**Background**

A rental firm leases kitchen equipment to noodle shops and canteens. Their cooks season each bowl by hand, so taste varies and seasoning is wasted. The firm wants an automatic seasoning dosing machine that stands on the counter, doses a chosen recipe into a bowl and survives hard use by changing staff.

**Goals**

- Eight liquid and six powder channels. The two liquids used most take two channels each.
- In 3 s, with all channels working, each liquid channel gives 25 ml and each powder channel 8 g of salt.
- Stores hold at least 1 L of each liquid and 0.8 L of each powder.
- Bowls are 130 to 240 mm across and up to 140 mm high, with a foot under 140 mm. A full one weighs up to 3 kg, and the machine weighs what it has dosed.
- Staff take out whatever touches powder by hand, without tools, for washing. Liquid lines may be flushed in place.
- Staff can stop all dosing with one press.

**Constraints**

- 500 machines a year, at a middle price.
- At most 600 mm wide, 450 mm deep and 520 mm high when closed, without the mains plug.
- At most 32 kg empty, for two people to carry.
- 230 V, 300 W, through a detachable lead with an IEC 60320 C13 connector.
- Kitchen air up to 40 °C, with steam, salt, vinegar and wet cloths.
- No finger may reach a moving feeder while a powder is filled.
- A leaking liquid line must reach neither the bowl nor the mains parts.
- Electrical safety to IEC 60335-1; food-contact rules for all wetted parts.
- The maker has a general metal and assembly shop, with suppliers for castings, machined parts, plastics, rubber, springs, wire, finishing and electronics.

# The design

## Fourteen doses in three seconds

Dosing one channel after another would take 14 × 3 s = 42 s. So every channel gets its own drive, and all outlets gather over a 130 mm bowl. The other hard cases are a caked powder, a burst hose, a 3 kg bowl on the scale and a full hopper of about 15 N.

| Choice | Taken | Alternative | Why it loses |
|---|---|---|---|
| Dosing | a drive per channel | carousel over one outlet | 42 s |
| Powder layout | two facing rows of three, feeding inward | one row of six, feeding forward | outer spouts 290 mm apart; in the same funnel height the walls stand 36° above level, against 66° |
| Liquid stores | beside the bowl, under the pumps | above the pumps | 166 mm containers raise 463 mm to 629 mm; the limit is 520 |
| Liquid metering | peristaltic pumps | gear pumps | gears and shaft seals stand in salty sauce and need stripping |
| Weighing | one cell under the bowl | a cell under each store | twelve cells, none of which sees what reaches the bowl |

The bowl stands in a central recess 292 mm wide, with three containers in an open bay on each side. A deck at 208 mm roofs all three. Above it lie the pumps at 263 mm, the powder screws at 303 mm and the hopper rims at 455 mm.

## Liquids metered inside a hose

A bought pump gives 600 ml/min, which is 30 ml in 3 s. Sauce of 0.1 Pa s loses about 12 kPa in 0.5 m of 6.4 mm hose and 9 kPa in 0.1 m of narrower barbs, and the lift adds 2 kPa. That needs only 23 kPa × 1.7 ml / 2π = 0.006 N m. Nearly all of the motor's 0.3 N m is left for squeezing the hose, so motor, rotor and hose are bought as one unit. The pinched hose is also the valve, and a short reverse turn draws the drip back.

Six containers of 1.36 L, brim full, serve eight pumps; one on each side takes two dip tubes.

## Powders that cake

The screw is 20 mm across with an 11 mm core and a 14 mm lead. It sweeps 219 mm² × 14 mm = 3.1 ml a turn, or about 2.5 ml after its flights. At 80 rpm, 3 s is four turns: 10 ml, about 11 g of salt at 1.2 g/ml and 90% fill.

Salt of 12 N resting on the screw asks for 12 N × 0.4 × 10 mm = 0.05 N m. The gearmotor gives 1 N m, and 2 N m at a jam. The rest is for breaking cakes. At 2 N m the thrust is about 2 N m / (7.75 mm × tan 38°) = 330 N, with 16° of lead and 22° of friction, so the nose bearing is screwed onto the spout with an M26 × 1.5 thread, not snapped on.

A wheel of 14 fingers runs in the screw's flights and breaks bridges without a motor of its own. A grid with 9.5 mm slots lies 58 mm above the wheel and stops a 12 mm test finger. A silicone flap closes each spout against steam.

## A hopper that leaves its motor behind

Washing without tools means that the drive must part by itself. The hopper lifts 1.5 mm off a latch, slides 7 mm inward and comes up; its coupling engages by 3.5 mm. On the way back, claws that butt against each other give way on a spring and drop in as the motor turns. The cover's ribs are blocked by any hopper that has not slid home, but not by a missing one.

A cover over the centre alone would leave a missing hopper's coupling bare, and free to turn. So one cover closes all six places. Its slots for the lids' ribs are 9 mm wide and stop a 12 mm test finger. A magnet under it works a reed switch behind the rear partition, 5.7 mm away, and lifting the cover by its grip drops the motor relay. Tipped up from the front, the cover turns about its back edge and leaves the switch closed. It goes on with its grip at the back; the other way round, the motors stay off.

## Keeping sauce, steam and mains apart

A burst hose gives 10 ml/s. One 10 mm drain passes about 15 ml/s of thin sauce under 5 mm of liquid (0.6 × 78.5 mm² × 0.31 m/s). The deck has four, over the side bays. A bund round the whole outlet would leave the last stretch of each delivery hose inside it, to drip into the bowl. So the deck runs on under the hoses, and the bund, 12.5 mm above the deck, stands between them and the funnel. Food-grade silicone seals the nozzles into the deck. The four nuts over the recess are only 2 mm high, and 5 mm of liquid would run down their threads; collars as high as the bund keep it out.

The supply, board and inlet stand in a bay behind a welded partition and two side walls. Pump leads enter through grommets, and the other leads through membrane entries. A filtered fan cools that bay only. The red button is normally closed and drops the motor relay; the cover's switch is in series with it.

Two torque hinges hold each side door open with 1.2 N m. The door needs 0.72 kg × 9.81 × 75 mm = 0.53 N m.

## Three kilograms on a low scale

Bowl, tray, grate and carrier make about 3.7 kg on a 5 kg cell. The cell stands on a 3 mm channel under the floor, 5 mm above the counter, which keeps the grate at 30 mm. Four stops take overloads from 5.5 kg. A welded collar under the tray's rim keeps spills off the cell.

## Sheet for 500, moulds for 3,000

At 500 cabinets a year, laser and press brake need no tools of their own. About 1.1 m² of the sheet is 1.2 mm. At 2 mm it would add 7 kg and take 27 kg past the limit of 32.

| Pieces | Material | Process | What it asks of the shape |
|---|---|---|---|
| Cabinet, doors, partitions, brackets | 304, 1.2 to 3 mm | laser, brake, welding | tabs and slots that locate the sheets |
| Guards, grate, splash plate | 304, 1.2 and 2 mm | laser | flat |
| Funnel | 304, 0.8 mm | laser, brake | two halves, butt-welded |
| Tray | 304, 0.8 mm | spinning | round |
| Floor collar | 304, 1.5 mm | rolled strip | plain ring |
| Nut collars | 304 tube, 12 × 1.5 mm | sawing | plain ring |
| Agitator hangers; hopper bails | 304; spring 301 | wire bending | one wire size, 2.5 mm |
| Coupling springs | 304, wire 1.2 mm | spring coiling | room to close by 4 mm |
| Hoppers, lids, containers | PP | injection moulding | draft, even walls |
| Screws, nose bearings, screw couplings, agitators | acetal | injection moulding | flights that draw from two halves |
| Hopper frame, grip; hopper cover | ABS; copolyester | injection moulding | draft |
| Screw shafts, nozzles | 316 | turning | round bar; they stay in salt or sauce |
| Screw bearings | PTFE | turning | flange for thrust |
| Motor couplings; locks | 6061; brass | turning, milling | round bar |
| Outlet plate | acetal, 8 mm | laser, drilling | flat |
| Spout caps; feet | silicone; EPDM | rubber moulding | undercuts that stretch off |

Pumps, gearmotors, touch panel, buttons, supply, inlet, fan, load cell, cover switch, torque hinges, hoses and fasteners are bought. The controller board is made to order.

## From welded case to washing-up

1. Nuts and studs go into the sheets, then the case is welded.
2. Scale, panel, supply, cover switch and board follow.
3. Gearmotors are fitted to their drive plates on the bench. The plates go in through the door openings, and each pump then goes in on two screws.
4. The outlet goes up with a ring of food-grade silicone round each nozzle. Hoses, funnel, doors, hoppers and containers come next, then the rear panel. Tray, grate, lids and cover go on last.

For washing, hopper, grid, agitator, screw and nose bearing come apart by hand. The funnel drops with its splash plate after two thumb screws. The screw's drive-end bearing and seal stay in the hopper and are washed with it.

## Check against the brief

- Channels and shared liquids: met; eight and six.
- Dose in 3 s: 30 ml by the pump's rating and about 11 g by calculation. To be tested with thick sauce and damp salt.
- Stores: met; 1.36 L and about 1.0 L. The strainers draw air below about 30 mm, so some 0.2 L of each liquid stays behind.
- Bowls: met; 155 mm of height between the tray's rim and the thumb screws, 292 mm of width, and outlets inside a 105 mm circle.
- Weighing 3 kg: within the cell's range; accuracy to be tested.
- Size: met; 531 × 396 × 463 mm. The containers stand out 20 mm on each side, which gives a grip but can be knocked.
- Mass: met by estimate, 27 kg.
- Power: 8 × 20 + 6 × 15 + 8 = 258 W, or about 293 W from the mains at 88% efficiency. The margin is thin; to be measured, and above 300 W the pumps' phase current must come down. The C14 inlet takes the C13 lead.
- Washing: met for powder parts. Hoses and nozzles are only flushed.
- Fingers while filling: met with the cover off, as its switch then keeps the motor relay open. Missed with the cover tipped up from the front: at 30° its front edge stands 181 mm × sin 30° = 90 mm up and the front lids come off, but the magnet is only about 12 mm from the switch, which closes within 15 mm. Then, or if the switch sticks closed, only the grid and the nose bearings' spokes, which leave gaps of about 5 mm, keep fingers out, and a missing hopper's coupling is bare. Before release, a second switch and magnet must be added at the cover's front edge, in series with the first; the model doesn't have them. With the cover on, the other channels can dose while a hopper is at the sink.
- One-press stop: met by the circuit.
- Leak: met for a hose that drips or runs, as the deck lies under each delivery hose as far as its nozzle. Drains and bund are sized for one burst hose; to be tested. Missed for a jet: from a split near the nozzles it can cross the 20 mm to the funnel's outside, run down behind the bund and drip past the splash plate into the bowl. Before release, a shield between hoses and funnel has to be worked out that leaves the hose ties within reach; the model doesn't have it. Missed too for a jet towards the mains bay: each partition grommet has a 9.8 mm hole round three 3.5 mm leads, and each bay wall's grommet a 4 mm hole round one, so sauce can pass beside them. All four grommets must give way to membrane entries.
- Heat, steam, salt, vinegar, wet cloths and IEC 60335-1: to be tested. 304 can stain where salt is left wet.
- Food contact: to be tested on the grades bought.
- Price: not costed.
- Hard use: not shown. Pump hoses, screw bearings and locks need a life test, which must also set when the hoses are changed.
- Service: only 14 mm lies between a container's rim and the deck, so the strainer must ride up on its hose as the container slides out. To be tested.
- Pumps and screws have no encoders. Only the scale shows a missed dose, and with all channels running it sees the total, not the channel.

design.py (build123d, millimetres) builds the pieces and their assembly, and ends with product, the parts list, where each made piece names the folder of its shop programs. Its other words: bodies: what moves as one, the first standing still; joins: how the copies of a body hold; joints: a tree, each at 0 in the pose drawn; after: joints that move first; holds_by: the pair that keeps a setting, or hand, or load; loose: taken away before the rest moves; stops: copies that meet at the end of a range; couples: gears, screws, belts and cables; springs: their two ends; cables: drawn only; order: each copy with the way it comes from, and how far; show: about six seconds of the product at work; slack: loose by nature, but captive; carries: the load of its use; yearly: how many are made in a year; spec: the ratings, loads, sizes and flows of such a product; drives: what moves each axis; tools: tool points with their payload. Part 1 of 3:

FILE: design.py
"""Countertop seasoning dosing machine: eight peristaltic pumps and six powder screws dose into a bowl on a scale."""

from math import atan, atan2, cos, degrees, hypot, radians, sin, tan

from build123d import *


# The origin lies on the counter under the tray. What stands on both sides is drawn for the right one and turned half round for the left.

# Cabinet
WIDTH, DEPTH, HEIGHT = 490, 380, 453
SKIN, PLATE, HEAVY, BEND_R = 1.2, 1.5, 2, 1.5  # sheets and their inside radius
SKIN_BEND, PLATE_BEND = SKIN + BEND_R, PLATE + BEND_R
POST, POST_R, PAD = 31, 25, 3
FOOT_STUD, FOOT_STUD_AT = 10, (7, 7)
SIDE_X, FACE_Y = WIDTH / 2, DEPTH / 2
SEAM_X, SEAM_Y = SIDE_X - POST, FACE_Y - POST
FLOOR_Z, BASE_BAND, DECK_Z, RAIL, HEADER = 28, 14, 208, 18, 34
DECK_TOP, CEILING = DECK_Z + PLATE, HEIGHT - SKIN
RECESS, RETURN = 292, 16
REAR_LIP, REAR_SCREW_XS, REAR_SCREW_ZS = 18, (-170, 0, 170), (DECK_Z + 11, HEIGHT - 10)
CLEAR_M3, CLEAR_M4, CLINCH_HOLE, CLINCH_M3_HOLE, STANDOFF_HOLE, TAPPING_PILOT, COUNTERSINK = 3.4, 4.5, 5.4, 4.2, 4.2, 2.3, 9
TAB, TAB_PLAY, POST_TAB, WALL_TAB_Y, PARTITION_TAB_X, BAY_TAB_Y = 10, 0.3, 13, 130, 80, 140  # tabs in slots locate the sheets for welding
DRAIN, DRAIN_AT, BUND_H, NUT_COLLAR = 10, (165, 172), 14, (9, 12)  # a leak on the deck runs off into the side bays, and is kept from the outlet

# Doors
DOOR_GAP, DOOR_SILL, DOOR_RETURN = 1.5, 1, 14
DOOR_Y, DOOR_LOW, DOOR_HIGH = SEAM_Y - DOOR_GAP, DECK_Z + RAIL + DOOR_SILL, HEIGHT - HEADER - DOOR_GAP
PIVOT_IN, PIVOT_DOWN, HINGE_D, HINGE_L, HINGE_SCREWS, LEAF_W, LEAF_HOLES = 8, 20, 12, 30, (13, 27), 22, (12.5, -50)  # torque hinge
PIVOT_X, PIVOT_Z = SIDE_X - PIVOT_IN, DOOR_HIGH - PIVOT_DOWN
DOOR_SWING = round(2 * degrees(atan((PIVOT_DOWN + DOOR_GAP) / PIVOT_IN)))
VENT_Z, VENT_D, VENT_PITCH, VENT_ROWS = 302, 3.5, (9, 7), (3, 5, 7, 7, 7, 5, 3)
LOCK_Y, LOCK_Z, LOCK_D, LOCK_HEAD, LOCK_BOSS, LOCK_SLOT, LOCK_PULL = -52, 233, 30, 3, (15, 1.2), 2, (26, 1)
LOCK_STEM, LOCK_FLATS, LOCK_L, LOCK_RELIEF, WAVE, CAM, CAM_PIN, LOCK_TURN = 6, 4.5, 12, 1.6, 0.8, (28, 11), (4, 4), 90

# Controls
PANEL_Z, BEZEL, OVERLAY, GLASS, GLASS_DROP, LAMP_X, LAMP_YS = 350, (204, 150, 6), (188, 132), (168, 103), 4, 89, (22, 9, -4)
PANEL_CUT, PANEL_BODY, CLAMP_X, CLAMP_Y, CLAMP_Z = (192, 138), (190, 136, 32), 100.5, 40, -18  # 7-inch panel cut-out
BUTTON_X, BUTTON_D, BUTTON_CAP, BUTTON_HOLE, BUTTON_STROKE, BUTTON_L = 162, 28, 21, 24, 2, 36

# Liquids
TUB_X, TUB_YS, TUB_FOOT, TUB_MOUTH, TUB_H, TUB_COLLAR, TUB_WALL = 207, (84, -12, -108), (96, 80), (112, 90), 166, 9, 1.4
STRAINERS, STRAINER_D, STRAINER_H = ((190, 100), (217, 73), (224, -16), (224, -106)), 29, 38
HOSE_BORE, HOSE_D, BARB_L = 6.4, 9.6, 13
DRIVE_X, DRIVE_Y, DRIVE_TOP = 184.5, 156, 334  # drive plate
MOUNT_X = DRIVE_X + PLATE
FOOT_SCREW, EAR_SCREW = (195, 147), (103, 320)  # x, y on the deck and y, z on the partitions
PUMP_YS, PUMP_Z, PUMP_SCREW_R, STEPPER, STEPPER_L = (105, 35, -35, -105), 263, 27, 42, 48
PUMP_FLANGE, PUMP_BASE, TRACK_R, PORT, PORT_FACE, PORT_CLIP, HOSE_PLANE, ELBOW = (62, 48), 8, 21.5, 16.7, 21, 2, 22, 29.5
PUMP_SCREWS = ((PUMP_SCREW_R, 0), (-PUMP_SCREW_R, 0))
DIP_X, DIP_HOLE = MOUNT_X + HOSE_PLANE, 14
NOZZLE_X, NOZZLE_YS, NOZZLE_SEAT, NOZZLE_BORE, NOZZLE_TIP = 43, (24, 8, -8, -24), 7, 4.5, 10
NOZZLE_FLANGE, NOZZLE_PRESS = (9, 2), 0.08
OUTLET, OUTLET_R, OUTLET_SLOT, OUTLET_SLOT_R, DECK_WINDOW = (146, 180, 8), 8, (66, 154), 5, (69, 156)
OUTLET_SCREW, THUMB_X, THUMB_L, SPLASH_W = (64, 60), 64, 16, 166

# Powders
HOPPER_PITCH, HOPPER_IN, HOPPER_OUT, HOPPER_W, RIM_Z, LID_T = 58, 24, 185, 57.2, 455, 2
HOPPER_YS = (HOPPER_PITCH, 0, -HOPPER_PITCH)
RIB_L, RIB_W, RIB_H = 84, 6, 2.5
FIELD, FRAME_W, FRAME_H, FRAME_LIP, FRAME_SKIRT = (371, 175), 3, 4.5, (5, 1.4), 6
GRIP, GRIP_Y, GRIP_TAB = (20, 14, 11.5), 44, (5, 2, 5)
COVER_Z, COVER_SLOT, COVER_RIB = HEIGHT + FRAME_H, (RIB_L + 3, RIB_W + 3), (HOPPER_IN - 1.3, 14)
SCREW_Z, SCREW_D, SCREW_CORE, LEAD, FLIGHT, NOSE_X, COLLAR_X, COLLAR_T = 303, 20, 11, 14, (3.2, 2), 13.5, 142.4, 2.2
JOURNAL, JOURNAL_XS, JOURNAL_FLATS, FLATS_X, RING_X, RING_GROOVE = 8, (9.5, 163.3), 5, 157.5, 156, (5.7, 2)
BEARING_BORE, BEARING_D, BEARING_FLANGE, BEARING_PRESS, LIP_SEAL = 8.2, 17, 1.5, 0.08, (14, 4)
HOPPER_WALL, HOPPER_DRAFT, TROUGH_R, VEE_Z, TROUGH_IN, TROUGH_OUT, SLOPE_ZS = 1.8, 1, 12.8, 27, 28, 148, (22, 62)
SPOUT_X, SPOUT_BORE, SPOUT_THREAD, BOSS_X = 18, 21, (26, 1.5), 154  # M26 x 1.5
NECK_X, NECK_R, NECK_L, NOSE_L, NOSE_WALL, NOSE_RIBS, SPIDER, SPOKES, SPOKE_T = 9, 12.2, 7.5, 17.5, 1.6, 12, 4, 4, 2
HOPPER_FEET, KEEL_Y, KEEL, LATCH, HOPPER_SLIDE = (45, 146), 20, (1.2, 6, 4), (10, 1.5), 7
GUARD_Z, GUARD_L, GUARD_W, GUARD_SLOTS, GUARD_PITCH, GUARD_SLOT = 132, 155, 52, 11, 13.5, (9.5, 42)
HOPPER_X, SEAT_X = (HOPPER_IN + HOPPER_OUT) / 2, TROUGH_OUT - HOPPER_WALL
WHEEL_X, WHEEL_Z, WHEEL_R, WHEEL_T, WHEEL_HUB = HOPPER_X - GUARD_PITCH / 2, 39.5, 33, 3, 40
FINGERS, FINGER_W, FINGER_CHANNEL = 14, 6, 3
V_RIB, V_RIB_XS, V_RIB_EAR, GUARD_NOTCH = 2.5, (45, WHEEL_X - 3, 160), 5.5, (6, 2.6)
WIRE, WIRE_R, HANGER_Y, HANGER_AXLE, HANGER_ARM = 2.5, 3.75, 23.3, 10, 20
BAIL_X, BAIL_HOLE, BAIL_L, BAIL_Y, BAIL_TIP, BAIL_SPLAY, BAIL_R = WHEEL_X + 3, 3, 78, 25.2, 28.6, 40, 5
BAIL_Z = GUARD_Z + (HEAVY + BAIL_HOLE) / 2
COUPLING_X, COUPLING_D, COUPLING_HUB, COUPLING_L, WING = 154.5, 22, (12.8, 6.5), 9, 4
DOG_X, DOG_D, DOG_SLEEVE, DOG_HUB, CLAW, CLAW_SLOT = 179, 24, (12, 9), 11, 4, 8
DOG_TRAVEL, DOG_PIN, DOG_PIN_X, DOG_SLOT, DOG_SHIM = 4, 2.5, 176.25, 3, 1.5
SPRING_WIRE, SPRING_D, SPRING_COILS, SPRING_FREE, SPRING_L = 1.2, 15, 3, 15, DRIVE_X - DOG_SHIM - DOG_X + DOG_SLEEVE[1]
GEARBOX_D, GEARMOTOR_L, GEARBOX_PCD, GEARBOX_PILOT, SHAFT_D, SHAFT_L = 37, 54, 31, 12, 6, 14  # 37 mm gearmotor
WELL_Y, PARTITION_X, PARTITION_STEP, SHELF_Z, SHELF_TAB_X, SHELF_TAB_YS = 91, 110, 308, 289, 102, (-70, 0, 70)
FUNNEL_MOUTH, FUNNEL_TIP, FUNNEL_LOW, FUNNEL_T = (30, 74), (12, 33), 194, 0.8  # half sizes
FUNNEL_H, SPLASH_Z = SHELF_Z - PLATE - FUNNEL_LOW, DECK_Z - OUTLET[2]

# Scale
TRAY_D, TRAY_FLOOR_R, TRAY_H, TRAY_T = 216, 92, 8.4, 0.8
TRAY_HOLE, UPSTAND = 211, 3  # under the rim
GRATE_D, GRATE_PITCH, GRATE_SLOT, GRATE_ROW, GRATE_FEET_R, GRATE_FOOT = 186, 7.5, 4.5, 42, 82, 4
BRIDGE_W, BRIDGE_T, BRIDGE_R, BRIDGE_FLANGE, BRIDGE_LEG, BRIDGE_LAP, BRIDGE_Z = 112, 3, 4, 16, 92, 12, 5
CELL, CELL_HOLES, CELL_SPAN, OVERLOAD, OVERLOAD_GAP = (80, 12.7), 15, 55, (45, 39), 0.7  # the stops are set to touch under 5.5 kg
CELL_Z = BRIDGE_Z + BRIDGE_T + SKIN
CARRIER_Z = CELL_Z + CELL[1] + SKIN
TRAY_Z = CARRIER_Z + HEAVY
GRATE_TOP = TRAY_Z + TRAY_T + GRATE_FOOT
RISER = (198, 170)  # the load cell's lead goes up here

# Electrics
BACK_Y = WELL_Y + SKIN
BAY_X, BAY_STEP, ENTRY_AT, ENTRY_CUT, ENTRY_PITCH = 129, 290, (140, 400), (36, 20), 8  # walls of the electrical bay
PUMP_LEADS, REAR_PUMP_LEAD = (116, 266), (PUMP_YS[0], PUMP_Z + 13)  # grommets in the rear partition and the bay walls
SUPPLY, SUPPLY_Z, SUPPLY_HOLES, TERMINAL_X, TERMINAL_Z, TERMINAL_PITCH = (215, 115, 30), 272, (150, 50), 104, 16, 9.5
LIVE, NEUTRAL, EARTH, MINUS, PLUS = 4, 3, 2, 1, -2  # of the supply's nine terminals, from the middle one
BRACKET_Y, BRACKET_TOP, BRACKET_FOOT, BRACKET_SCREW = 96, 310, 50, (85, 137)
BOARD, BOARD_Z, STANDOFF = (280, 96, 1.6), 384, 8
BOARD_Y = WELL_Y + STANDOFF
BOARD_HOLES = [(x, y) for x in (-134, -54, 54, 134) for y in (-42, 42)]
PUMP_PLUGS = [(side * (13.5 + 27 * k), -41) for side in (1, -1) for k in range(4)]  # on the board, seen from behind
SCREW_PLUGS = [(side * 133, 22 * k) for side in (1, -1) for k in (-1, 0, 1)]
PLUGS = {"power": (-108, 39), "fan": (-36, 41), "start": (-22, 41), "panel": (-4, 41), "stop": (14, 41), "cell": (88, 41), "cover": (-74, 41)}
INLET_AT, INLET_CUT, INLET_SCREWS = (155, 322), (47, 28), 40  # IEC 60320 C14 module
FAN_AT, FAN, FAN_T, FAN_HOLES, FILTER_T = (0, 300), 60, 15, 50, 5  # 60 mm fan
EXHAUST_Z, EXHAUST_SLOT, EXHAUST_PITCH, EXHAUST_SLOTS = 395, (24, 4), (10, 30), (15, 2)
EARTHS, DOOR_EARTH_Z, REAR_EARTH = ((170, 345), (150, 365), (150, 425), (170, 425), (-170, 425)), 392, (110, 400)
SADDLE, SADDLE_HOLE, SHELF_SADDLE = (18, 24), 4.8, (PUMP_LEADS[0], 29)
COVER_SWITCH, COVER_SWITCH_Z, MAGNET_Y = (23, 14, 6), 444, 80.5  # reed switch behind the rear partition, and its magnet under the cover

UP = (Align.CENTER, Align.CENTER, Align.MIN)


def block(xs, ys, zs, mode=Mode.ADD):
    """A box between two values on each axis."""
    with Locations((min(xs), min(ys), min(zs))):
        Box(max(xs) - min(xs), max(ys) - min(ys), max(zs) - min(zs), align=Align.MIN, mode=mode)


def rod(d, zs, at=((0, 0),), plane=Plane.XY, mode=Mode.ADD):
    """Round bosses between two heights over a plane."""
    with Locations(*[plane.location * Pos(x, y, min(zs)) for x, y in at]):
        Cylinder(d / 2, max(zs) - min(zs), align=UP, mode=mode)


def bore(d, zs, at=((0, 0),), plane=Plane.XY):
    rod(d, zs, at, plane, Mode.SUBTRACT)


def countersunk(z, at):
    """Holes for countersunk M4 screws that go up from height z."""
    for x, y in at:
        turned((0, z), (COUNTERSINK / 2, z), (CLEAR_M4 / 2, z + (COUNTERSINK - CLEAR_M4) / 2), (CLEAR_M4 / 2, z + 10), (0, z + 10), plane=Plane((x, y, 0)), mode=Mode.SUBTRACT)


def tabs(length, width, zs, at, plane=Plane.XY, mode=Mode.ADD):
    """Rectangular bosses between two heights over a plane."""
    with Locations(*[plane.location * Pos(x, y, min(zs)) for x, y in at]):
        Box(length, width, max(zs) - min(zs), align=UP, mode=mode)


def slots(length, width, zs, at, plane=Plane.XY):
    """The slots for tabs of that section."""
    tabs(length + TAB_PLAY, width + TAB_PLAY, zs, at, plane, Mode.SUBTRACT)


def turned(*profile, plane=Plane.XY, mode=Mode.ADD):
    """Revolves a profile of (radius, height) about the plane's normal."""
    with BuildSketch(Plane(plane.origin, plane.x_dir, -plane.y_dir)) as section:
        with BuildLine():
            Polyline(*profile, close=True)
        make_face()
    revolve(section.sketch, Axis(plane.origin, plane.z_dir), mode=mode)


def drafted(*levels, at=(0, 0), mode=Mode.ADD):
    """A rounded box with draft, through levels of (height, length, width, corner radius)."""
    sections = []
    for z, length, width, r in levels:
        with BuildSketch(Plane((*at, z))) as section:
            RectangleRounded(length, width, r) if r else Rectangle(length, width)
        sections.append(section.sketch)
    loft(sections, ruled=True, mode=mode)


def flange(start, end, out, up, t, height, angle=90, r=None):
    """Bends a flange up from the edge start-end of a sheet's outer face; the sheet runs toward out, and height is measured outside."""
    r = r or max(BEND_R, t)
    start, end, a = Vector(start), Vector(end), radians(angle)
    along, across = Vector(cos(a), sin(a)) * (height - r - t), Vector(sin(a), -cos(a))
    outer, inner = Vector(0, r + t) + across * (r + t), Vector(0, r + t) + across * r
    with BuildSketch(Plane(start, out, Vector(out).cross(Vector(up)))) as section:
        with BuildLine():
            CenterArc((0, r + t), r + t, -90, angle)
            Polyline(outer, outer + along, inner + along, inner)
            CenterArc((0, r + t), r, -90, angle)
            Line((0, t), (0, 0))
        make_face()
    extrude(section.sketch, (end - start).length, (end - start).normalized())


def barb(z, way=1):
    """The outline of a barb for the 6.4 hose bore, from its root at height z."""
    return [(3.3, z), (3.3, z + way * 7), (3.8, z + way * 7.5), (3.8, z + way * 8), (3, z + way * BARB_L)]


def both(x, y):
    return [(x, y), (-x, -y)]


def mirrored(x, y):
    return [(x, y), (-x, y)]


def corners(x, y):
    return [(i * x, j * y) for i in (1, -1) for j in (1, -1)]


def ring_of(r, count, start=0):
    return [(r * cos(radians(start + 360 * k / count)), r * sin(radians(start + 360 * k / count))) for k in range(count)]


# ---------------------------------------------------------------- cabinet


def make_base_pan():
    x, y = SIDE_X - PLATE_BEND, FACE_Y - PLATE_BEND
    with BuildPart() as pan:
        with BuildSketch():
            Rectangle(2 * x, 2 * SEAM_Y)
            Rectangle(2 * SEAM_X, 2 * y)
            Circle(TRAY_HOLE / 2, mode=Mode.SUBTRACT)
        extrude(amount=-PLATE)
        for s in (1, -1):
            flange((s * x, -SEAM_Y, 0), (s * x, SEAM_Y, 0), (s, 0, 0), (0, 0, -1), PLATE, BASE_BAND)
            flange((-SEAM_X, s * y, 0), (SEAM_X, s * y, 0), (0, s, 0), (0, 0, -1), PLATE, BASE_BAND)
        # M12 gland, tabs and slots
        bore(12.5, (-PLATE, 0), [RISER])
        tabs(TAB, SKIN, (-PLATE, 0), corners(SEAM_X + POST_TAB, SEAM_Y + SKIN / 2))
        slots(SKIN, TAB, (-PLATE, 0), corners((RECESS + SKIN) / 2, WALL_TAB_Y))
        slots(SKIN, BRIDGE_LEG, (-PLATE, 0), both((RECESS + SKIN) / 2, 0))
    return pan.part


def make_floor_collar():
    """Welded tight into the floor's hole; it stands up under the tray's rim, and keeps spills from the load cell."""
    with BuildPart() as collar:
        rod(TRAY_HOLE, (-PLATE, UPSTAND))
        bore(TRAY_HOLE - 2 * PLATE, (-PLATE, UPSTAND))
    return collar.part


def post_outline(inset=0, z=0):
    """The quarter round of a post about the centre of its arc."""
    with BuildSketch(Plane.XY.offset(z)) as outline:
        with Locations((POST_R - inset, POST_R - inset)):
            Rectangle(POST - 2 * inset, POST - 2 * inset, align=Align.MAX)
        points = outline.vertices().sort_by(lambda v: v.X + v.Y)
        fillet(points[:3], max(SKIN_BEND - inset, BEND_R))
        fillet(outline.vertices().sort_by(lambda v: v.X + v.Y)[-1], min(POST_R - inset, POST - 2 * inset - 2.5))
    return outline.sketch


def make_post():
    """An open quarter round, welded along both edges to its angle."""
    with BuildPart() as post:
        with BuildSketch():
            with Locations((-POST_R, -POST_R)):
                RectangleRounded(4 * POST_R, 4 * POST_R, POST_R)
                RectangleRounded(4 * POST_R - 2 * SKIN, 4 * POST_R - 2 * SKIN, POST_R - SKIN, mode=Mode.SUBTRACT)
            with Locations((POST_R, POST_R)):
                Rectangle(POST, POST, align=Align.MAX, mode=Mode.INTERSECT)
        extrude(amount=CEILING - PAD)
    return post.part


def make_post_angle():
    length, back = CEILING - PAD, POST_R - POST
    with BuildPart() as angle:
        block((back + SKIN_BEND, POST_R - SKIN), (back, back + SKIN), (0, length))
        flange((back + SKIN_BEND, back, 0), (back + SKIN_BEND, back, length), (-1, 0, 0), (0, 1, 0), SKIN, POST - SKIN)
        # Either leg takes the hinge's nuts and the tabs of pan and deck, so that one angle serves all four corners
        for plane, through in ((Plane.XZ, (0, POST)), (Plane.YZ, (-POST, 0))):
            bore(CLINCH_M3_HOLE, through, [(POST_R - PIVOT_IN, PIVOT_Z - down - PAD) for down in HINGE_SCREWS], plane)
            slots(TAB, PLATE, through, [(back + POST_TAB, z - PAD) for z in (FLOOR_Z - PLATE / 2, DECK_Z + PLATE / 2)], plane)
    return angle.part


def make_foot_plate():
    """Closes the post, so that the pad bears all over."""
    with BuildPart() as plate:
        extrude(post_outline(SKIN), HEAVY)
        bore(FOOT_STUD, (0, HEAVY), [FOOT_STUD_AT])
    return plate.part


def make_foot():
    r, stud = FOOT_STUD / 2, Plane((*FOOT_STUD_AT, 0))
    with BuildPart() as foot:
        loft([post_outline(4, -PAD), post_outline(0.3, -0.8)], ruled=True)
        extrude(post_outline(0.3), -0.8)
        turned((r - 2.6, 0), (r + 0.4, 0), (r + 0.3, 5), (r - 0.5, 7), (r - 2.4, 7), plane=stud)  # hollow stud
    return foot.part


def make_recess_wall():
    y, height = FACE_Y - SKIN - SKIN_BEND, DECK_Z - FLOOR_Z
    with BuildPart() as wall:
        block((0, SKIN), (-y, y), (0, height))
        for s in (1, -1):
            flange((0, s * y, 0), (0, s * y, height), (0, s, 0), (1, 0, 0), SKIN, RETURN)
        # Tabs through pan and deck; the long one carries the scale's bridge
        tabs(SKIN, TAB, (-PLATE, height + PLATE), [(SKIN / 2, s * WALL_TAB_Y) for s in (1, -1)])
        tabs(SKIN, BRIDGE_LEG, (-PLATE - BRIDGE_LAP, 0), [(SKIN / 2, 0)])
    return wall.part


def make_deck():
    """Roof of the recess and the bays; its side flanges are the rails under the doors."""
    x, y = SIDE_X - PLATE_BEND, FACE_Y - PLATE_BEND
    with BuildPart() as deck:
        block((-x, x), (-SEAM_Y, SEAM_Y), (0, PLATE))
        block((-SEAM_X, SEAM_X), (0, y), (0, PLATE))
        block((SKIN_BEND - SEAM_X, SEAM_X - SKIN_BEND), (SKIN - FACE_Y, 0), (0, PLATE))
        for s in (1, -1):
            flange((s * x, -SEAM_Y, 0), (s * x, SEAM_Y, 0), (s, 0, 0), (0, 0, 1), PLATE, RAIL)
        flange((-SEAM_X, y, 0), (SEAM_X, y, 0), (0, 1, 0), (0, 0, 1), PLATE, REAR_LIP)
        with BuildSketch():
            RectangleRounded(*DECK_WINDOW, SKIN_BEND)
        extrude(amount=PLATE, mode=Mode.SUBTRACT)
        bore(DIP_HOLE, (0, PLATE), [p for pump_y in PUMP_YS for p in both(DIP_X, pump_y + PORT)] + [RISER])
        bore(5, (0, PLATE), corners(*FOOT_SCREW) + [(s * BRACKET_SCREW[0], BRACKET_SCREW[1]) for s in (1, -1)])
        bore(CLINCH_HOLE, (0, PLATE), both(THUMB_X, 0) + both(*OUTLET_SCREW))
        bore(DRAIN, (0, PLATE), corners(*DRAIN_AT))
        bore(NOZZLE_FLANGE[0] + 1, (0, PLATE), nozzle_holes())  # food-grade silicone fills the gaps round the nozzles
        tabs(TAB, SKIN, (0, PLATE), corners(SEAM_X + POST_TAB, SEAM_Y + SKIN / 2))
        slots(SKIN, TAB, (0, PLATE), corners((RECESS + SKIN) / 2, WALL_TAB_Y) + mirrored(BAY_X - SKIN / 2, BAY_TAB_Y))
        slots(TAB, SKIN, (0, PLATE), corners(PARTITION_TAB_X, WELL_Y + SKIN / 2))
        bore(CLINCH_HOLE, (-FACE_Y, -y), [(at, REAR_SCREW_ZS[0] - DECK_Z) for at in REAR_SCREW_XS], Plane.XZ)
    return deck.part


def make_bund_half():
    """Two of them, welded tight into the deck's window, keep a leak from the bowl."""
    x, y = DECK_WINDOW[0] / 2, DECK_WINDOW[1] / 2 - SKIN_BEND
    with BuildPart() as half:
        block((x - SKIN, x), (-y, y), (0, BUND_H))
        for s in (1, -1):
            flange((x, s * y, 0), (x, s * y, BUND_H), (0, s, 0), (-1, 0, 0), SKIN, x)
    return half.part


def make_nut_collar():
    """Welded tight round each nut over the recess, so that no leak runs down its thread."""
    return make_ring(*NUT_COLLAR, BUND_H - PLATE)


def face_sheet(top):
    """A sheet between two posts, with a return that laps each of them."""
    x = SEAM_X - SKIN_BEND
    block((-x, x), (0, SKIN), (FLOOR_Z, top))
    for s in (1, -1):
        flange((s * x, 0, FLOOR_Z), (s * x, 0, top), (s, 0, 0), (0, 1, 0), SKIN, RETURN)


def make_front_panel():
    with BuildPart() as panel:
        face_sheet(CEILING)
        with BuildSketch(Plane.XZ):
            RectangleRounded(RECESS, 2 * DECK_Z, 2)
            with Locations((0, PANEL_Z)):
                RectangleRounded(*PANEL_CUT, 1)
            with Locations((-BUTTON_X, PANEL_Z), (BUTTON_X, PANEL_Z)):
                Circle(BUTTON_HOLE / 2 + 0.15)
        extrude(amount=-SKIN, mode=Mode.SUBTRACT)
    return panel.part


def make_back_wall():
    with BuildPart() as wall:
        face_sheet(DECK_Z)
    return wall.part


def make_top():
    x, y, relief = SIDE_X - SKIN_BEND, FACE_Y - SKIN_BEND, 1.5
    header_y, lip_x = SEAM_Y - 0.2, SEAM_X - 0.2
    with BuildPart() as top:
        with BuildSketch():
            RectangleRounded(WIDTH, DEPTH, POST_R)
            RectangleRounded(FIELD[0] + 2 * FRAME_W, FIELD[1] + 2 * FRAME_W, 1 + FRAME_W, mode=Mode.SUBTRACT)
            # Reliefs at the ends of the flanges
            with Locations(*both(SIDE_X, 0)):
                Rectangle(2 * SKIN_BEND, 2 * header_y, mode=Mode.SUBTRACT)
            with Locations(*corners(SIDE_X, header_y + relief / 2)):
                SlotOverall(2 * (SKIN_BEND + relief), relief, mode=Mode.SUBTRACT)
            with Locations((0, FACE_Y)):
                Rectangle(2 * lip_x, 2 * SKIN_BEND, mode=Mode.SUBTRACT)
            with Locations((lip_x + relief / 2, FACE_Y), (-lip_x - relief / 2, FACE_Y)):
                SlotOverall(2 * (SKIN_BEND + relief), relief, rotation=90, mode=Mode.SUBTRACT)
        extrude(amount=-SKIN)
        for s in (1, -1):
            flange((s * x, -header_y, 0), (s * x, header_y, 0), (s, 0, 0), (0, 0, -1), SKIN, HEADER)
        flange((-lip_x, y, 0), (lip_x, y, 0), (0, 1, 0), (0, 0, -1), SKIN, REAR_LIP)
        bore(CLINCH_HOLE, (-FACE_Y, -y), [(at, REAR_SCREW_ZS[1] - HEIGHT) for at in REAR_SCREW_XS], Plane.XZ)
    return top.part


def partition(lower, upper, step, corner):
    """A wall of the hopper well, of two half widths; the pump motors pass under the step."""
    with BuildSketch(Plane.XZ) as outline:
        with Locations((0, CEILING)):
            Rectangle(2 * lower, CEILING - DECK_TOP, align=(Align.CENTER, Align.MAX))
            Rectangle(2 * upper, CEILING - step, align=(Align.CENTER, Align.MAX))
        fillet([v for v in outline.vertices() if abs(v.X) < lower + 1 and abs(v.Y - step) < 1], corner)
    extrude(outline.sketch, SKIN, (0, 1, 0))
    tabs(TAB, SKIN, (DECK_Z, DECK_TOP), mirrored(PARTITION_TAB_X, SKIN / 2))
    slots(TAB, PLATE, (-SKIN, 0), mirrored(SHELF_TAB_X, SHELF_Z - PLATE / 2), Plane.XZ)


def make_front_partition():
    x = DRIVE_X - SKIN_BEND
    with BuildPart() as wall:
        partition(PARTITION_X, x, PARTITION_STEP, 6)
        # Ears for the drive plates
        for s in (1, -1):
            flange((s * x, 0, PARTITION_STEP), (s * x, 0, CEILING), (s, 0, 0), (0, 1, 0), SKIN, 20)
        bore(CLINCH_HOLE, (-DRIVE_X, DRIVE_X), [(EAR_SCREW[0] - WELL_Y, EAR_SCREW[1])], Plane.YZ)
        bore(SADDLE_HOLE, (-DRIVE_X, DRIVE_X), [(EAR_SCREW[0] - WELL_Y, ENTRY_AT[1])], Plane.YZ)
        bore(10, (-SKIN, 0), [(x, PANEL_Z + z) for x, z in corners(CLAMP_X, CLAMP_Y)], Plane.XZ)  # for a driver to the panel's clamps
    return wall.part


def make_rear_partition():
    with BuildPart() as wall:
        partition(BAY_X, DRIVE_X, BAY_STEP, BEND_R)
        bore(STANDOFF_HOLE, (-SKIN, 0), [(x, BOARD_Z + z) for x, z in BOARD_HOLES], Plane.XZ)
        bore(DIP_HOLE, (-SKIN, 0), mirrored(*PUMP_LEADS), Plane.XZ)
    return wall.part


def make_right_bay_wall():
    """With the rear partition it shuts the mains, the board and their cooling air off from hoses, powder and the hands of the cook."""
    inner, outer, lip_y = BAY_X + BEND_R, DRIVE_X - SKIN_BEND, FACE_Y - PLATE
    with BuildPart() as wall:
        block((inner, outer), (BACK_Y, FACE_Y), (BAY_STEP, BAY_STEP + SKIN))
        flange((outer, BACK_Y, BAY_STEP), (outer, FACE_Y, BAY_STEP), (1, 0, 0), (0, 0, 1), SKIN, CEILING - BAY_STEP)
        flange((inner, BACK_Y, BAY_STEP + SKIN), (inner, FACE_Y, BAY_STEP + SKIN), (-1, 0, 0), (0, 0, -1), SKIN, BAY_STEP + SKIN - DECK_TOP)
        tabs(SKIN, TAB, (DECK_Z, DECK_TOP), [(BAY_X - SKIN / 2, BAY_TAB_Y)])
        with BuildSketch(Plane.YZ):
            # Notches for the rear lips of deck and top
            for edge, way, lip in ((DECK_TOP, 1, DECK_Z + REAR_LIP), (CEILING, -1, HEIGHT - REAR_LIP)):
                notch = [(lip_y - BEND_R, edge), (FACE_Y, edge), (FACE_Y, lip), (lip_y, lip), (lip_y, edge + way * BEND_R)]
                Polygon(*notch[::way], align=None)
            with Locations(ENTRY_AT):
                RectangleRounded(*ENTRY_CUT, 3)
        extrude(amount=DRIVE_X, mode=Mode.SUBTRACT)
        for d, at in ((CLINCH_HOLE, EAR_SCREW), (SADDLE_HOLE, (EAR_SCREW[0], ENTRY_AT[1])), (DIP_HOLE, REAR_PUMP_LEAD)):
            bore(d, (0, DRIVE_X), [at], Plane.YZ)
    return wall.part


def make_left_bay_wall():
    with BuildPart() as wall:
        add(mirror(make_right_bay_wall(), Plane.YZ, mode=Mode.PRIVATE))
    return wall.part


def make_supply_bracket():
    """Screwed to the deck from below, and taken out through the rear with the supply on it."""
    x, low = SUPPLY[0] / 2, DECK_TOP + PLATE_BEND
    with BuildPart() as bracket:
        block((-x, x), (0, PLATE), (low, BRACKET_TOP))
        flange((-x, 0, low), (x, 0, low), (0, 0, -1), (0, 1, 0), PLATE, BRACKET_FOOT)
        bore(CLEAR_M4, (-PLATE, 0), [(x / 2, SUPPLY_Z + z / 2) for x, z in corners(*SUPPLY_HOLES)], Plane.XZ)
        bore(CLINCH_HOLE, (DECK_TOP, low), [(s * BRACKET_SCREW[0], BRACKET_SCREW[1] - BRACKET_Y) for s in (1, -1)])
    return bracket.part


def make_hopper_shelf():
    """Its tabs in the drive plates bring the screws' axes into line with the motors'."""
    x, y = SHELF_TAB_X - TAB, WELL_Y - PLATE_BEND
    keels = [p for foot in HOPPER_FEET for at in HOPPER_YS for s in (1, -1) for p in both(foot - HOPPER_SLIDE / 2, at + s * KEEL_Y)]
    with BuildPart() as shelf:
        with BuildSketch():
            Rectangle(2 * DRIVE_X, 2 * (y - 2))
            Rectangle(2 * x, 2 * y)
            RectangleRounded(2 * FUNNEL_MOUTH[0] + 4, 2 * FUNNEL_MOUTH[1] + 4, 2, mode=Mode.SUBTRACT)
        extrude(amount=-PLATE)
        for s in (1, -1):
            flange((-x, s * y, 0), (x, s * y, 0), (0, s, 0), (0, 0, -1), PLATE, RETURN)
        tabs(TAB, 2 * BACK_Y, (-PLATE, 0), both(SHELF_TAB_X, 0))
        tabs(PLATE, TAB, (-PLATE, 0), [p for at in SHELF_TAB_YS for p in both(DRIVE_X + PLATE / 2, at)])
        # The long slots guide the keels, and the latch drops into a short one when the hopper is home
        slots(HOPPER_SLIDE + KEEL[0] + 0.4, KEEL[1] + 0.4, (-PLATE, 0), keels)
        slots(KEEL[0] + 0.4, LATCH[0] + 0.4, (-PLATE, 0), [p for at in HOPPER_YS for p in both(HOPPER_FEET[1], at)])
        bore(SADDLE_HOLE, (-PLATE, 0), mirrored(*SHELF_SADDLE))
    return shelf.part


def make_drive_plate():
    low, high, foot_y = DECK_TOP + PLATE_BEND, DRIVE_TOP - PLATE_BEND, 2 * FOOT_SCREW[1] - DRIVE_Y
    with BuildPart() as plate:
        with BuildSketch(Plane.YZ):
            with Locations((0, low + 2)):
                Rectangle(2 * DRIVE_Y, high - low - 2, align=(Align.CENTER, Align.MIN))
            with Locations((FOOT_SCREW[1], low), (-FOOT_SCREW[1], low)):
                Rectangle(DRIVE_Y - foot_y, 4, align=(Align.CENTER, Align.MIN))
            with Locations(*[(y, PUMP_Z) for y in PUMP_YS]):
                RectangleRounded(STEPPER + 0.8, STEPPER + 0.8, 4, mode=Mode.SUBTRACT)
                with Locations(*PUMP_SCREWS):
                    Circle(CLINCH_M3_HOLE / 2, mode=Mode.SUBTRACT)
                with Locations((-PORT, -ELBOW + 5)):  # the delivery hose's way, open to the motor's window
                    SlotCenterToCenter(10, DIP_HOLE, rotation=90, mode=Mode.SUBTRACT)
            with Locations(*[(y, SCREW_Z) for y in HOPPER_YS]):
                Circle(GEARBOX_PILOT / 2 + 0.1, mode=Mode.SUBTRACT)
                with PolarLocations(GEARBOX_PCD / 2, 3, 90):
                    Circle(CLEAR_M3 / 2, mode=Mode.SUBTRACT)
            with Locations(EAR_SCREW, (-EAR_SCREW[0], EAR_SCREW[1])):
                Circle(2.5, mode=Mode.SUBTRACT)
        extrude(amount=PLATE)
        slots(TAB, PLATE, (0, PLATE), [(y, SHELF_Z - PLATE / 2) for y in SHELF_TAB_YS], Plane.YZ)
        flange((0, -foot_y, high), (0, foot_y, high), (0, 0, 1), (1, 0, 0), PLATE, 14)
        for s in (1, -1):
            flange((0, s * foot_y, low), (0, s * DRIVE_Y, low), (0, 0, -1), (1, 0, 0), PLATE, 18)
            bore(CLINCH_HOLE, (DECK_TOP, low), [(FOOT_SCREW[0] - DRIVE_X, s * FOOT_SCREW[1])])
    return plate.part


def make_rear_panel():
    low, high = DECK_Z + PLATE_BEND, HEIGHT - SKIN_BEND
    with BuildPart() as panel:
        with BuildSketch(Plane.XZ):
            with Locations((0, (low + high) / 2)):
                RectangleRounded(2 * SEAM_X - 1, high - low, 2)
            with Locations(*[(x, z) for x in REAR_SCREW_XS for z in REAR_SCREW_ZS]):
                Circle(2.5, mode=Mode.SUBTRACT)
            with Locations(INLET_AT):
                RectangleRounded(*INLET_CUT, 1, mode=Mode.SUBTRACT)
                with Locations(*both(0, INLET_SCREWS / 2)):
                    Circle(CLEAR_M3 / 2, mode=Mode.SUBTRACT)
            with Locations(FAN_AT):
                with Locations(*corners(FAN_HOLES / 2, FAN_HOLES / 2)):
                    Circle(CLEAR_M3 / 2, mode=Mode.SUBTRACT)
                for z in range(-24, 25, 6):
                    with Locations((0, z)):
                        SlotOverall(round(2 * (28**2 - z**2) ** 0.5), 4, mode=Mode.SUBTRACT)
            with Locations((0, EXHAUST_Z)):
                with GridLocations(*EXHAUST_PITCH, *EXHAUST_SLOTS):
                    SlotOverall(*EXHAUST_SLOT, rotation=90, mode=Mode.SUBTRACT)
        extrude(amount=-SKIN)
    return panel.part


def make_door():
    y, top, relief = DOOR_Y - SKIN_BEND, PIVOT_Z - HINGE_SCREWS[1] - HINGE_D / 2 - 3, SKIN
    with BuildPart() as door:
        block((-SKIN, 0), (-y, y), (DOOR_LOW, top))
        block((-SKIN, 0), (-DOOR_Y, DOOR_Y), (top, DOOR_HIGH))
        # The returns end under the hinges, at a relief
        with BuildSketch(Plane.YZ):
            with Locations(*mirrored(DOOR_Y, top + relief / 2)):
                SlotOverall(2 * (SKIN_BEND + relief), relief)
        extrude(amount=-SKIN, mode=Mode.SUBTRACT)
        for s in (1, -1):
            flange((0, s * y, DOOR_LOW), (0, s * y, top), (0, s, 0), (-1, 0, 0), SKIN, DOOR_RETURN)
        vents = [((k - (n - 1) / 2) * VENT_PITCH[0], VENT_Z + (row - len(VENT_ROWS) // 2) * VENT_PITCH[1]) for row, n in enumerate(VENT_ROWS) for k in range(n)]
        bore(VENT_D, (-SKIN, 0), vents, Plane.YZ)
        bore(LOCK_STEM + 0.3, (-SKIN, 0), [(LOCK_Y, LOCK_Z)], Plane.YZ)
    return door.part


def make_lock():
    """Turned with a coin. Its head laps the rail, and so stops the door; the fingers pull behind its rim."""
    r, boss_r, top, cam_z = LOCK_D / 2, LOCK_BOSS[0] / 2, LOCK_HEAD + LOCK_BOSS[1], -SKIN - WAVE
    thread_z = cam_z - HEAVY + 0.1
    with BuildPart() as lock:
        turned((0, top), (boss_r - 0.5, top), (boss_r, top - 0.5), (boss_r, LOCK_HEAD), (r - 0.5, LOCK_HEAD), (r, LOCK_HEAD - 0.5),
               (r, LOCK_PULL[1]), (LOCK_PULL[0] / 2, LOCK_PULL[1]), (LOCK_PULL[0] / 2, 0), (0, 0))
        block((-r, r), (-LOCK_SLOT / 2, LOCK_SLOT / 2), (LOCK_HEAD, top), Mode.SUBTRACT)
        # Stem with flats for the cam, and an M4 end
        turned((0, 0), (LOCK_STEM / 2, 0), (LOCK_STEM / 2, thread_z), (1.5, thread_z), (1.5, thread_z - LOCK_RELIEF), (2, thread_z - LOCK_RELIEF), (2, 0.5 - LOCK_L), (1.5, -LOCK_L), (0, -LOCK_L))
        for s in (1, -1):
            block((s * LOCK_FLATS / 2, s * LOCK_STEM), (-LOCK_STEM, LOCK_STEM), (thread_z, cam_z), Mode.SUBTRACT)
    return lock.part


def make_lock_cam():
    """One arm or the other meets the door's pin, a quarter turn apart, so the coin slot shows whether the door is locked."""
    with BuildPart() as cam:
        with BuildSketch():
            SlotOverall(*CAM, rotation=90)
        extrude(amount=HEAVY)
        with BuildSketch():
            Circle(LOCK_STEM / 2 + 0.1)
            Rectangle(LOCK_FLATS + 0.15, 2 * LOCK_STEM, mode=Mode.INTERSECT)
        extrude(amount=HEAVY, mode=Mode.SUBTRACT)
    return cam.part


# ---------------------------------------------------------------- powder channel


def hopper_side(inset=0):
    """The end walls as x and z about the screw's axis; the outer one slopes in over the coupling."""
    top, lean = RIM_Z - SCREW_Z, tan(radians(HOPPER_DRAFT))
    low, knee, shoulder = -TROUGH_R - 1, SLOPE_ZS[0] + inset / 2, SLOPE_ZS[1] + inset / 2
    return [(HOPPER_IN + inset, top), (TROUGH_IN + inset, low), (TROUGH_OUT - inset, low), (TROUGH_OUT - inset + (knee - low) * lean, knee),
            (HOPPER_OUT - inset - (top - shoulder) * lean, shoulder), (HOPPER_OUT - inset, top)]


def hopper_body(inset=0):
    """The hopper's outside about the screw's axis, or with inset its room."""
    top, lean, r = RIM_Z - SCREW_Z, tan(radians(HOPPER_DRAFT)), TROUGH_R - inset
    rim_y = HOPPER_W / 2 - inset
    vee_y, vee_z = rim_y - (top - VEE_Z) * lean, VEE_Z + inset / 4
    touch = atan2(vee_z, vee_y) - atan(((hypot(vee_y, vee_z) / r) ** 2 - 1) ** 0.5)
    edge = (r * cos(touch), r * sin(touch))
    with BuildPart() as body:
        with BuildSketch(Plane.YZ):
            with BuildLine():
                Polyline(edge, (vee_y, vee_z), (rim_y, top), (-rim_y, top), (-vee_y, vee_z), (-edge[0], edge[1]))
                ThreePointArc((-edge[0], edge[1]), (0, -r), edge)
            make_face()
        extrude(amount=HOPPER_OUT)
        with BuildSketch(Plane.XZ):
            with BuildLine():
                Polyline(*hopper_side(inset), close=True)
            make_face()
        extrude(amount=HOPPER_W, both=True, mode=Mode.INTERSECT)
        fillet([e for e in body.edges() if e.center().Z > SLOPE_ZS[0] + 4 and e.center().Z < top - 1 and abs(e.center().Y) > r and e.bounding_box().size.Z > 10], 3 - inset)
    return body.part


def hopper_room():
    """The inside. V-ribs on both walls carry the guard, and the middle pair guides the agitator's hangers; one of that pair runs on up as the bail's ear."""
    lean, sunk = tan(radians(HOPPER_DRAFT)), 0.5
    with BuildPart() as room:
        add(hopper_body(HOPPER_WALL))
        for top, xs in ((GUARD_Z - HEAVY / 2, V_RIB_XS), (BAIL_Z + V_RIB_EAR, [BAIL_X])):
            wall_y = HOPPER_W / 2 - HOPPER_WALL - (RIM_Z - SCREW_Z - top) * lean
            for s in (1, -1):
                with BuildSketch(Plane.XY.offset(top)):
                    with Locations(*[(x, s * (wall_y + sunk)) for x in xs]):
                        RegularPolygon(V_RIB + sunk - 0.1, 4)
                extrude(amount=top, dir=(0, -s * lean, -1), mode=Mode.SUBTRACT)
        block((SEAT_X, TROUGH_OUT), (-HOPPER_W, HOPPER_W), (-TROUGH_R, SCREW_D / 2), Mode.SUBTRACT)  # seat of the bearing's flange
    return room.part


def hopper_moulding():
    """Its four keels are also what it stands on when it is taken out; the latch under the outer foot holds it on its coupling."""
    sole, r, foot, spout_r = SHELF_Z - SCREW_Z, SPOUT_BORE / 2, 2 * KEEL_Y + KEEL[1], SPOUT_THREAD[0] / 2
    with BuildPart() as hopper:
        add(hopper_body())
        for x in HOPPER_FEET:
            drafted((sole, KEEL[0], foot, 0), (VEE_Z - 4, KEEL[0] + 0.7, foot + 1, 0), at=(x, 0))
            for s in (1, -1):
                drafted((sole - KEEL[2], KEEL[0] - 0.2, KEEL[1] - 0.6, 0), (sole, *KEEL[:2], 0), at=(x, s * KEEL_Y))
        tabs(KEEL[0], LATCH[0], (sole - LATCH[1], sole), [(HOPPER_FEET[1], 0)])
        turned((0, SPOUT_X), (spout_r - 0.5, SPOUT_X), (spout_r, SPOUT_X + 0.5), (spout_r, TROUGH_IN + 1), (0, TROUGH_IN + 1), plane=Plane.YZ)
        turned((0, TROUGH_OUT - 1), (BEARING_D / 2 + 2.2, TROUGH_OUT - 1), (BEARING_D / 2 + 2.1, BOSS_X), (0, BOSS_X), plane=Plane.YZ)
        add(hopper_room(), mode=Mode.SUBTRACT)
        turned((0, SPOUT_X), (r + 0.2, SPOUT_X), (r, TROUGH_IN + 3), (0, TROUGH_IN + 3), plane=Plane.YZ, mode=Mode.SUBTRACT)
        bore(BEARING_D, (SEAT_X, BOSS_X), plane=Plane.YZ)
    return hopper.part


def make_hopper():
    with BuildPart() as hopper:
        add(hopper_moulding())
        bore(BAIL_HOLE, (-HOPPER_W, HOPPER_W), [(BAIL_X, BAIL_Z)], Plane.XZ)
    return hopper.part


def make_hopper_guard():
    """Keeps fingers from the screw. It lies on the hopper's ribs under the bail, and lifts out with the agitator; its notches pass the bail's ears."""
    with BuildPart() as guard:
        with BuildSketch():
            RectangleRounded(GUARD_L, GUARD_W, 2)
            with GridLocations(GUARD_PITCH, 0, GUARD_SLOTS, 1):
                RectangleRounded(*GUARD_SLOT, 3, mode=Mode.SUBTRACT)
            with Locations(*[(BAIL_X - HOPPER_X, s * GUARD_W / 2) for s in (1, -1)]):
                RectangleRounded(GUARD_NOTCH[0], 2 * GUARD_NOTCH[1], 1, mode=Mode.SUBTRACT)
        extrude(amount=HEAVY / 2, both=True)
    return guard.part


def bent_wire(route, r):
    with BuildPart() as wire:
        with BuildLine() as line:
            FilletPolyline(*route, radius=r)
        with BuildSketch(Plane(route[0], z_dir=Vector(route[1]) - Vector(route[0]))):
            Circle(WIRE / 2)
        sweep(path=line.wire())
    return wire.part


def hanger_route():
    top = GUARD_Z - (HEAVY + WIRE) / 2 - WHEEL_Z
    return [(HANGER_Y - HANGER_AXLE, 0), (HANGER_Y, 0), (HANGER_Y, top), (HANGER_Y - HANGER_ARM, top)]


def bail_route():
    knee = BAIL_TIP - 2 * WIRE - BAIL_R * tan(radians(45 + BAIL_SPLAY / 2))
    half = [(0, BAIL_TIP), (0, knee), ((BAIL_Y - knee) / tan(radians(BAIL_SPLAY)), BAIL_Y), (BAIL_L, BAIL_Y)]
    return half + [(x, -y) for x, y in reversed(half)]


def make_agitator_hanger():
    """Two are welded under the guard. Their ends are the agitator's axle; out of the hopper they spring apart and let it go."""
    return bent_wire(hanger_route(), WIRE_R)


def make_hopper_bail():
    """The hopper's handle, over its centre of mass. Its ends hold the guard down, and come out when the legs are squeezed."""
    return bent_wire(bail_route(), BAIL_R)


def make_hopper_lid():
    length = HOPPER_OUT - HOPPER_IN
    plug = (length - 2 * HOPPER_WALL - 0.6, HOPPER_W - 2 * HOPPER_WALL - 0.6)
    with BuildPart() as lid:
        drafted((0, length, HOPPER_W, 3), (LID_T, length - 0.2, HOPPER_W - 0.2, 2.9))
        drafted((LID_T, RIB_L, RIB_W, 2.5), (LID_T + RIB_H, RIB_L - 1, RIB_W - 1, 2))
        fillet(lid.edges().group_by(Axis.Z)[-1], 1)
        fillet(lid.faces().filter_by(Plane.XY).sort_by(Axis.Z)[1].inner_wires()[0].edges(), 0.8)
        # Skirt that plugs the hopper, and the hollow under the rib
        drafted((-6, plug[0] - 0.6, plug[1] - 0.6, 2.7), (0, *plug, 3))
        drafted((-6, plug[0] - 2.8, plug[1] - 2.8, 1.6), (0, plug[0] - 3, plug[1] - 3, 1.5), mode=Mode.SUBTRACT)
        drafted((0, RIB_L - 3.6, RIB_W - 3.6, 1), (RIB_H, RIB_L - 4.2, RIB_W - 4.2, 0.7), mode=Mode.SUBTRACT)
    return lid.part


def make_screw_shaft():
    """Along x, like its hopper. It is knurled under the collar, which is drawn plain."""
    r, (nose, end), groove_r, groove = JOURNAL / 2, JOURNAL_XS, RING_GROOVE[0] / 2, RING_GROOVE[1] / 2
    with BuildPart() as shaft:
        turned((0, nose), (r - 0.5, nose), (r, nose + 0.5), (r, RING_X - groove), (groove_r, RING_X - groove), (groove_r, RING_X + groove), (r, RING_X + groove),
               (r, end - 0.8), (r - 0.8, end), (0, end), plane=Plane.YZ)
        for s in (1, -1):
            block((FLATS_X, end), (-r, r), (s * JOURNAL_FLATS / 2, s * r), Mode.SUBTRACT)
    return shaft.part

def make_powder_screw():
    """Moulded over its shaft. The right-handed flights are slanted half discs, which draw out of a two-part mould."""
    r, core, back = SCREW_D / 2, SCREW_CORE / 2, COLLAR_X + COLLAR_T
    first = WHEEL_X + LEAD / 2 - 6 * LEAD
    with BuildPart() as flight:
        drafted((0, FLIGHT[0], SCREW_D + 4, 0), (r + 1, FLIGHT[1], SCREW_D + 4, 0))
    with BuildPart() as screw:
        with Locations(*[Pos(first + k * LEAD / 2) * Rot(X=180 * k) * Rot(Z=degrees(atan(LEAD / 2 / SCREW_D))) for k in range(18)]):
            add(flight.part)
        turned((0, NOSE_X), (core, NOSE_X), (core, COLLAR_X), (r + 1, COLLAR_X + 0.4), (r + 1, back + 1), (0, back + 1), plane=Plane.YZ)
        turned((JOURNAL / 2, 0), (r, 0), (r, back - 0.1), (JOURNAL / 2, back), plane=Plane.YZ, mode=Mode.INTERSECT)
    return screw.part


def make_screw_bearing():
    """Pressed in from inside. Its flange takes the screw's thrust, and the lip seal in it keeps powder from the journal."""
    r, seat, length = SCREW_D / 2, (BEARING_D + BEARING_PRESS) / 2, BOSS_X - SEAT_X
    with BuildPart() as bearing:
        turned((0, -BEARING_FLANGE), (r, -BEARING_FLANGE), (r, 0), (seat, 0), (seat, length - 0.5), (seat - 0.5, length), (0, length))
        bore(BEARING_BORE, (-BEARING_FLANGE, length))
        bore(LIP_SEAL[0], (-BEARING_FLANGE, LIP_SEAL[1] - BEARING_FLANGE))
    return bearing.part


def make_nose_bearing():
    """Screwed by hand onto the spout's end. It holds the flights clear, and its thread takes the screw's thrust at a plug or in reverse; dosing tightens it."""
    r, seat, thread_r = SPOUT_BORE / 2, SPOUT_X - NECK_X, SPOUT_THREAD[0] / 2
    sleeve_r = thread_r + NOSE_WALL
    with BuildPart() as rib:
        drafted((NECK_L, 1.2, 1.6, 0), (NOSE_L, 1, 1.4, 0), at=(sleeve_r, 0))
    with BuildPart() as spoke:
        drafted((0, 7, SPOKE_T + 0.2, 0), (SPIDER, 7, SPOKE_T, 0), at=(8, 0))
    with BuildPart() as nose:
        turned((r + 0.1, 0), (NECK_R - 0.1, 0), (NECK_R, NECK_L), (sleeve_r, NECK_L), (sleeve_r - 0.1, NOSE_L),
               (thread_r + 0.5, NOSE_L), (thread_r, NOSE_L - 1), (thread_r, seat), (r + 0.2, seat))
        turned((BEARING_BORE / 2, 0), (SCREW_CORE / 2 + 0.1, 0), (SCREW_CORE / 2, SPIDER), (BEARING_BORE / 2 + 0.4, SPIDER), (BEARING_BORE / 2, SPIDER - 1))
        with PolarLocations(0, SPOKES):
            add(spoke.part)
        with PolarLocations(0, NOSE_RIBS):
            add(rib.part)
    return nose.part


def make_screw_coupling():
    """Pushed onto the shaft's flats, where an O-ring holds it; its four wings go into the motor coupling's slots."""
    (hub, high), r = COUPLING_HUB, COUPLING_D / 2
    with BuildPart() as wing:
        drafted((COUPLING_L, 5.5, WING, 0), (COUPLING_L + CLAW, 5.3, WING - 0.4, 0), at=(7.75, 0))
    with BuildPart() as coupling:
        turned((0, 0), (hub / 2 - 0.1, 0), (hub / 2, high), (r, high), (r, COUPLING_L), (0, COUPLING_L))
        with BuildSketch():
            Circle(BEARING_BORE / 2)
            Rectangle(2 * JOURNAL, JOURNAL_FLATS + 0.2, mode=Mode.INTERSECT)
        extrude(amount=COUPLING_L, mode=Mode.SUBTRACT)
        bore(BEARING_BORE, (0, FLATS_X - COUPLING_X))
        chamfer(coupling.faces().sort_by(Axis.Z)[0].inner_wires()[0].edges(), 0.4)
        with PolarLocations(0, 4):
            add(wing.part)
    return coupling.part


def make_motor_coupling():
    """Slides on the motor's shaft and cross pin. If the wings butt on its claws it gives way, and springs in at the first quarter turn."""
    r, sleeve, top = DOG_D / 2, DOG_SLEEVE[0] / 2, DOG_HUB + CLAW
    with BuildPart() as coupling:
        turned((0, 0), (sleeve - 0.5, 0), (sleeve, 0.5), (sleeve, DOG_SLEEVE[1]), (r, DOG_SLEEVE[1]), (r, top), (0, top))
        bore(SHAFT_D, (0, top))
        block((-r, r), (-CLAW_SLOT / 2, CLAW_SLOT / 2), (DOG_HUB, top), Mode.SUBTRACT)
        block((-CLAW_SLOT / 2, CLAW_SLOT / 2), (-r, r), (DOG_HUB, top), Mode.SUBTRACT)
        with BuildSketch(Plane.XZ):
            with Locations((0, DOG_X - DOG_PIN_X + DOG_TRAVEL / 2)):
                SlotOverall(DOG_TRAVEL + DOG_PIN, DOG_SLOT, rotation=90)
        extrude(amount=r, both=True, mode=Mode.SUBTRACT)
    return coupling.part


def make_coupling_spring():
    return make_ring(SPRING_D - 2 * SPRING_WIRE, SPRING_D, SPRING_L)


def make_agitator():
    """The screw's flights turn it by one finger a turn, and its pins break up bridges. The fingers' channels are open at both ends, and rinse through."""
    hub, t, r, root = WHEEL_HUB / 2, WHEEL_T / 2, WIRE / 2, WHEEL_R - 12
    with BuildPart() as wheel:
        with BuildSketch() as fingers:
            with PolarLocations(0, FINGERS):
                Polygon((root, -3.4), (WHEEL_R - 4, -4), (WHEEL_R, -2.8), (WHEEL_R, 2.8), (WHEEL_R - 4, 4), (root, 3.4), align=None)
        extrude(amount=t, both=True)
        with BuildSketch():
            add(fingers.sketch)
            with PolarLocations(WHEEL_R, FINGERS):
                Rectangle(WHEEL_R, FINGER_CHANNEL, mode=Mode.SUBTRACT)
        extrude(amount=FINGER_W / 2, both=True)
        rod(2 * (WHEEL_R - 9), (-t, t))
        bore(12, (-t, t), ring_of(14, 4, 45))
        turned((0, -hub), (3, -hub), (3.3, -t), (3.3, t), (3, hub), (0, hub))
        for x, y in ring_of(18, 4):
            turned((0, -16), (1.2, -16), (1.5, -t), (1.5, t), (1.2, 16), (0, 16), plane=Plane((x, y, 0)))
        turned((0, -hub), (r + 0.2, -hub), (r, 0), (r + 0.2, hub), (0, hub), mode=Mode.SUBTRACT)
    return wheel.part


def make_spout_cap():
    """Stretched 5% over the nose bearing; the powder pushes its flap open, which keeps steam out at rest."""
    r = SPOUT_BORE / 2
    with BuildPart() as cap:
        turned((0, -1), (r + 2.8, -1), (r + 2.8, NECK_L - 0.5), (r + 1.4, NECK_L - 0.5), (r + 1.1, NECK_L - 1.5), (r + 1.1, 0), (0, 0))
        with BuildSketch():
            Circle(r + 1.5)
            Circle(r + 0.7, mode=Mode.SUBTRACT)
            Rectangle(10, 2 * SPOUT_BORE, align=(Align.CENTER, Align.MIN), mode=Mode.SUBTRACT)
        extrude(amount=-1, mode=Mode.SUBTRACT)
    return cap.part


def frame_level(z, out):
    return (z, FIELD[0] + 2 * out, FIELD[1] + 2 * out, 1 + out)


def make_hopper_frame():
    with BuildPart() as frame:
        drafted(frame_level(0, FRAME_W), frame_level(FRAME_H, FRAME_W - 0.3))
        fillet(frame.edges().group_by(Axis.Z)[-1], 1.5)
        drafted(frame_level(0, FRAME_LIP[0]), frame_level(FRAME_LIP[1], FRAME_LIP[0] - 0.1))
        # Skirt in the top's opening
        drafted(frame_level(-FRAME_SKIRT, FRAME_W - 0.5), frame_level(0, FRAME_W - 0.3))
        drafted(frame_level(-FRAME_SKIRT, 0), frame_level(FRAME_H, 0.2), mode=Mode.SUBTRACT)
    return frame.part


def make_hopper_cover():
    """Lies on the frame's rim over all six hoppers. The lids' ribs stand in its slots, which stop a finger where a hopper is missing; its own ribs are blocked by a hopper that isn't home."""
    with BuildPart() as cover:
        drafted(frame_level(0, FRAME_W), frame_level(LID_T, FRAME_W - 0.1))
        with BuildSketch():
            with Locations(*[p for at in HOPPER_YS for p in both(HOPPER_X, at)]):
                RectangleRounded(*COVER_SLOT, 4)
        extrude(amount=LID_T, mode=Mode.SUBTRACT)
        for at in both(COVER_RIB[0], 0):
            drafted((-COVER_RIB[1], 1.1, FIELD[1] - 2, 0), (0, 1.5, FIELD[1] - 0.6, 0), at=at)
        tab_y = GRIP_Y + GRIP_TAB[0]
        block((-GRIP[0] / 2 + 0.8, GRIP[0] / 2 - 0.8), (tab_y - GRIP_TAB[1] / 2 - 0.2, tab_y + GRIP_TAB[1] / 2 + 0.2), (0, LID_T), Mode.SUBTRACT)
        bore(3.2, (0, LID_T), [(0, GRIP_Y - 1)])
    return cover.part


def make_cover_grip():
    length, width, height = GRIP
    with BuildPart() as grip:
        drafted((-height, length, width, 2), (0, length - 0.3, width - 0.3, 1.85))
        drafted((0, length - 2, GRIP_TAB[1], 0.8), (GRIP_TAB[2], length - 2.2, GRIP_TAB[1] - 0.2, 0.7), at=(0, GRIP_TAB[0]))
        # Cored round the screw's boss
        drafted((-height, length - 3.2, width - 3.2, 1), (-1.8, length - 3.5, width - 3.5, 0.85), mode=Mode.SUBTRACT)
        turned((0, -height), (2.8, -height), (2.9, -1.8), (0, -1.8), plane=Plane((0, -1, 0)))
        bore(TAPPING_PILOT, (-height, 0), [(0, -1)])
    return grip.part


def make_funnel_half():
    """Two of them are butt-welded down the narrow sides, and into the splash plate."""
    with BuildPart() as form:
        for plane, tip, mouth, mode in zip((Plane.XZ, Plane.YZ), FUNNEL_TIP, FUNNEL_MOUTH, (Mode.ADD, Mode.INTERSECT)):
            with BuildSketch(plane):
                Polygon((-tip, 0), (tip, 0), (mouth, FUNNEL_H), (-mouth, FUNNEL_H), align=None)
            extrude(amount=WELL_Y, both=True, mode=mode)
        fillet([e for e in form.edges() if 1 < e.center().Z < FUNNEL_H - 1], BEND_R)
        split(bisect_by=Plane.YZ)
    with BuildPart() as half:
        add(Solid.thicken(Shell([f for f in form.faces() if 1 < f.center().Z < FUNNEL_H - 1 and f.center().X > 1]), FUNNEL_T))
    return half.part
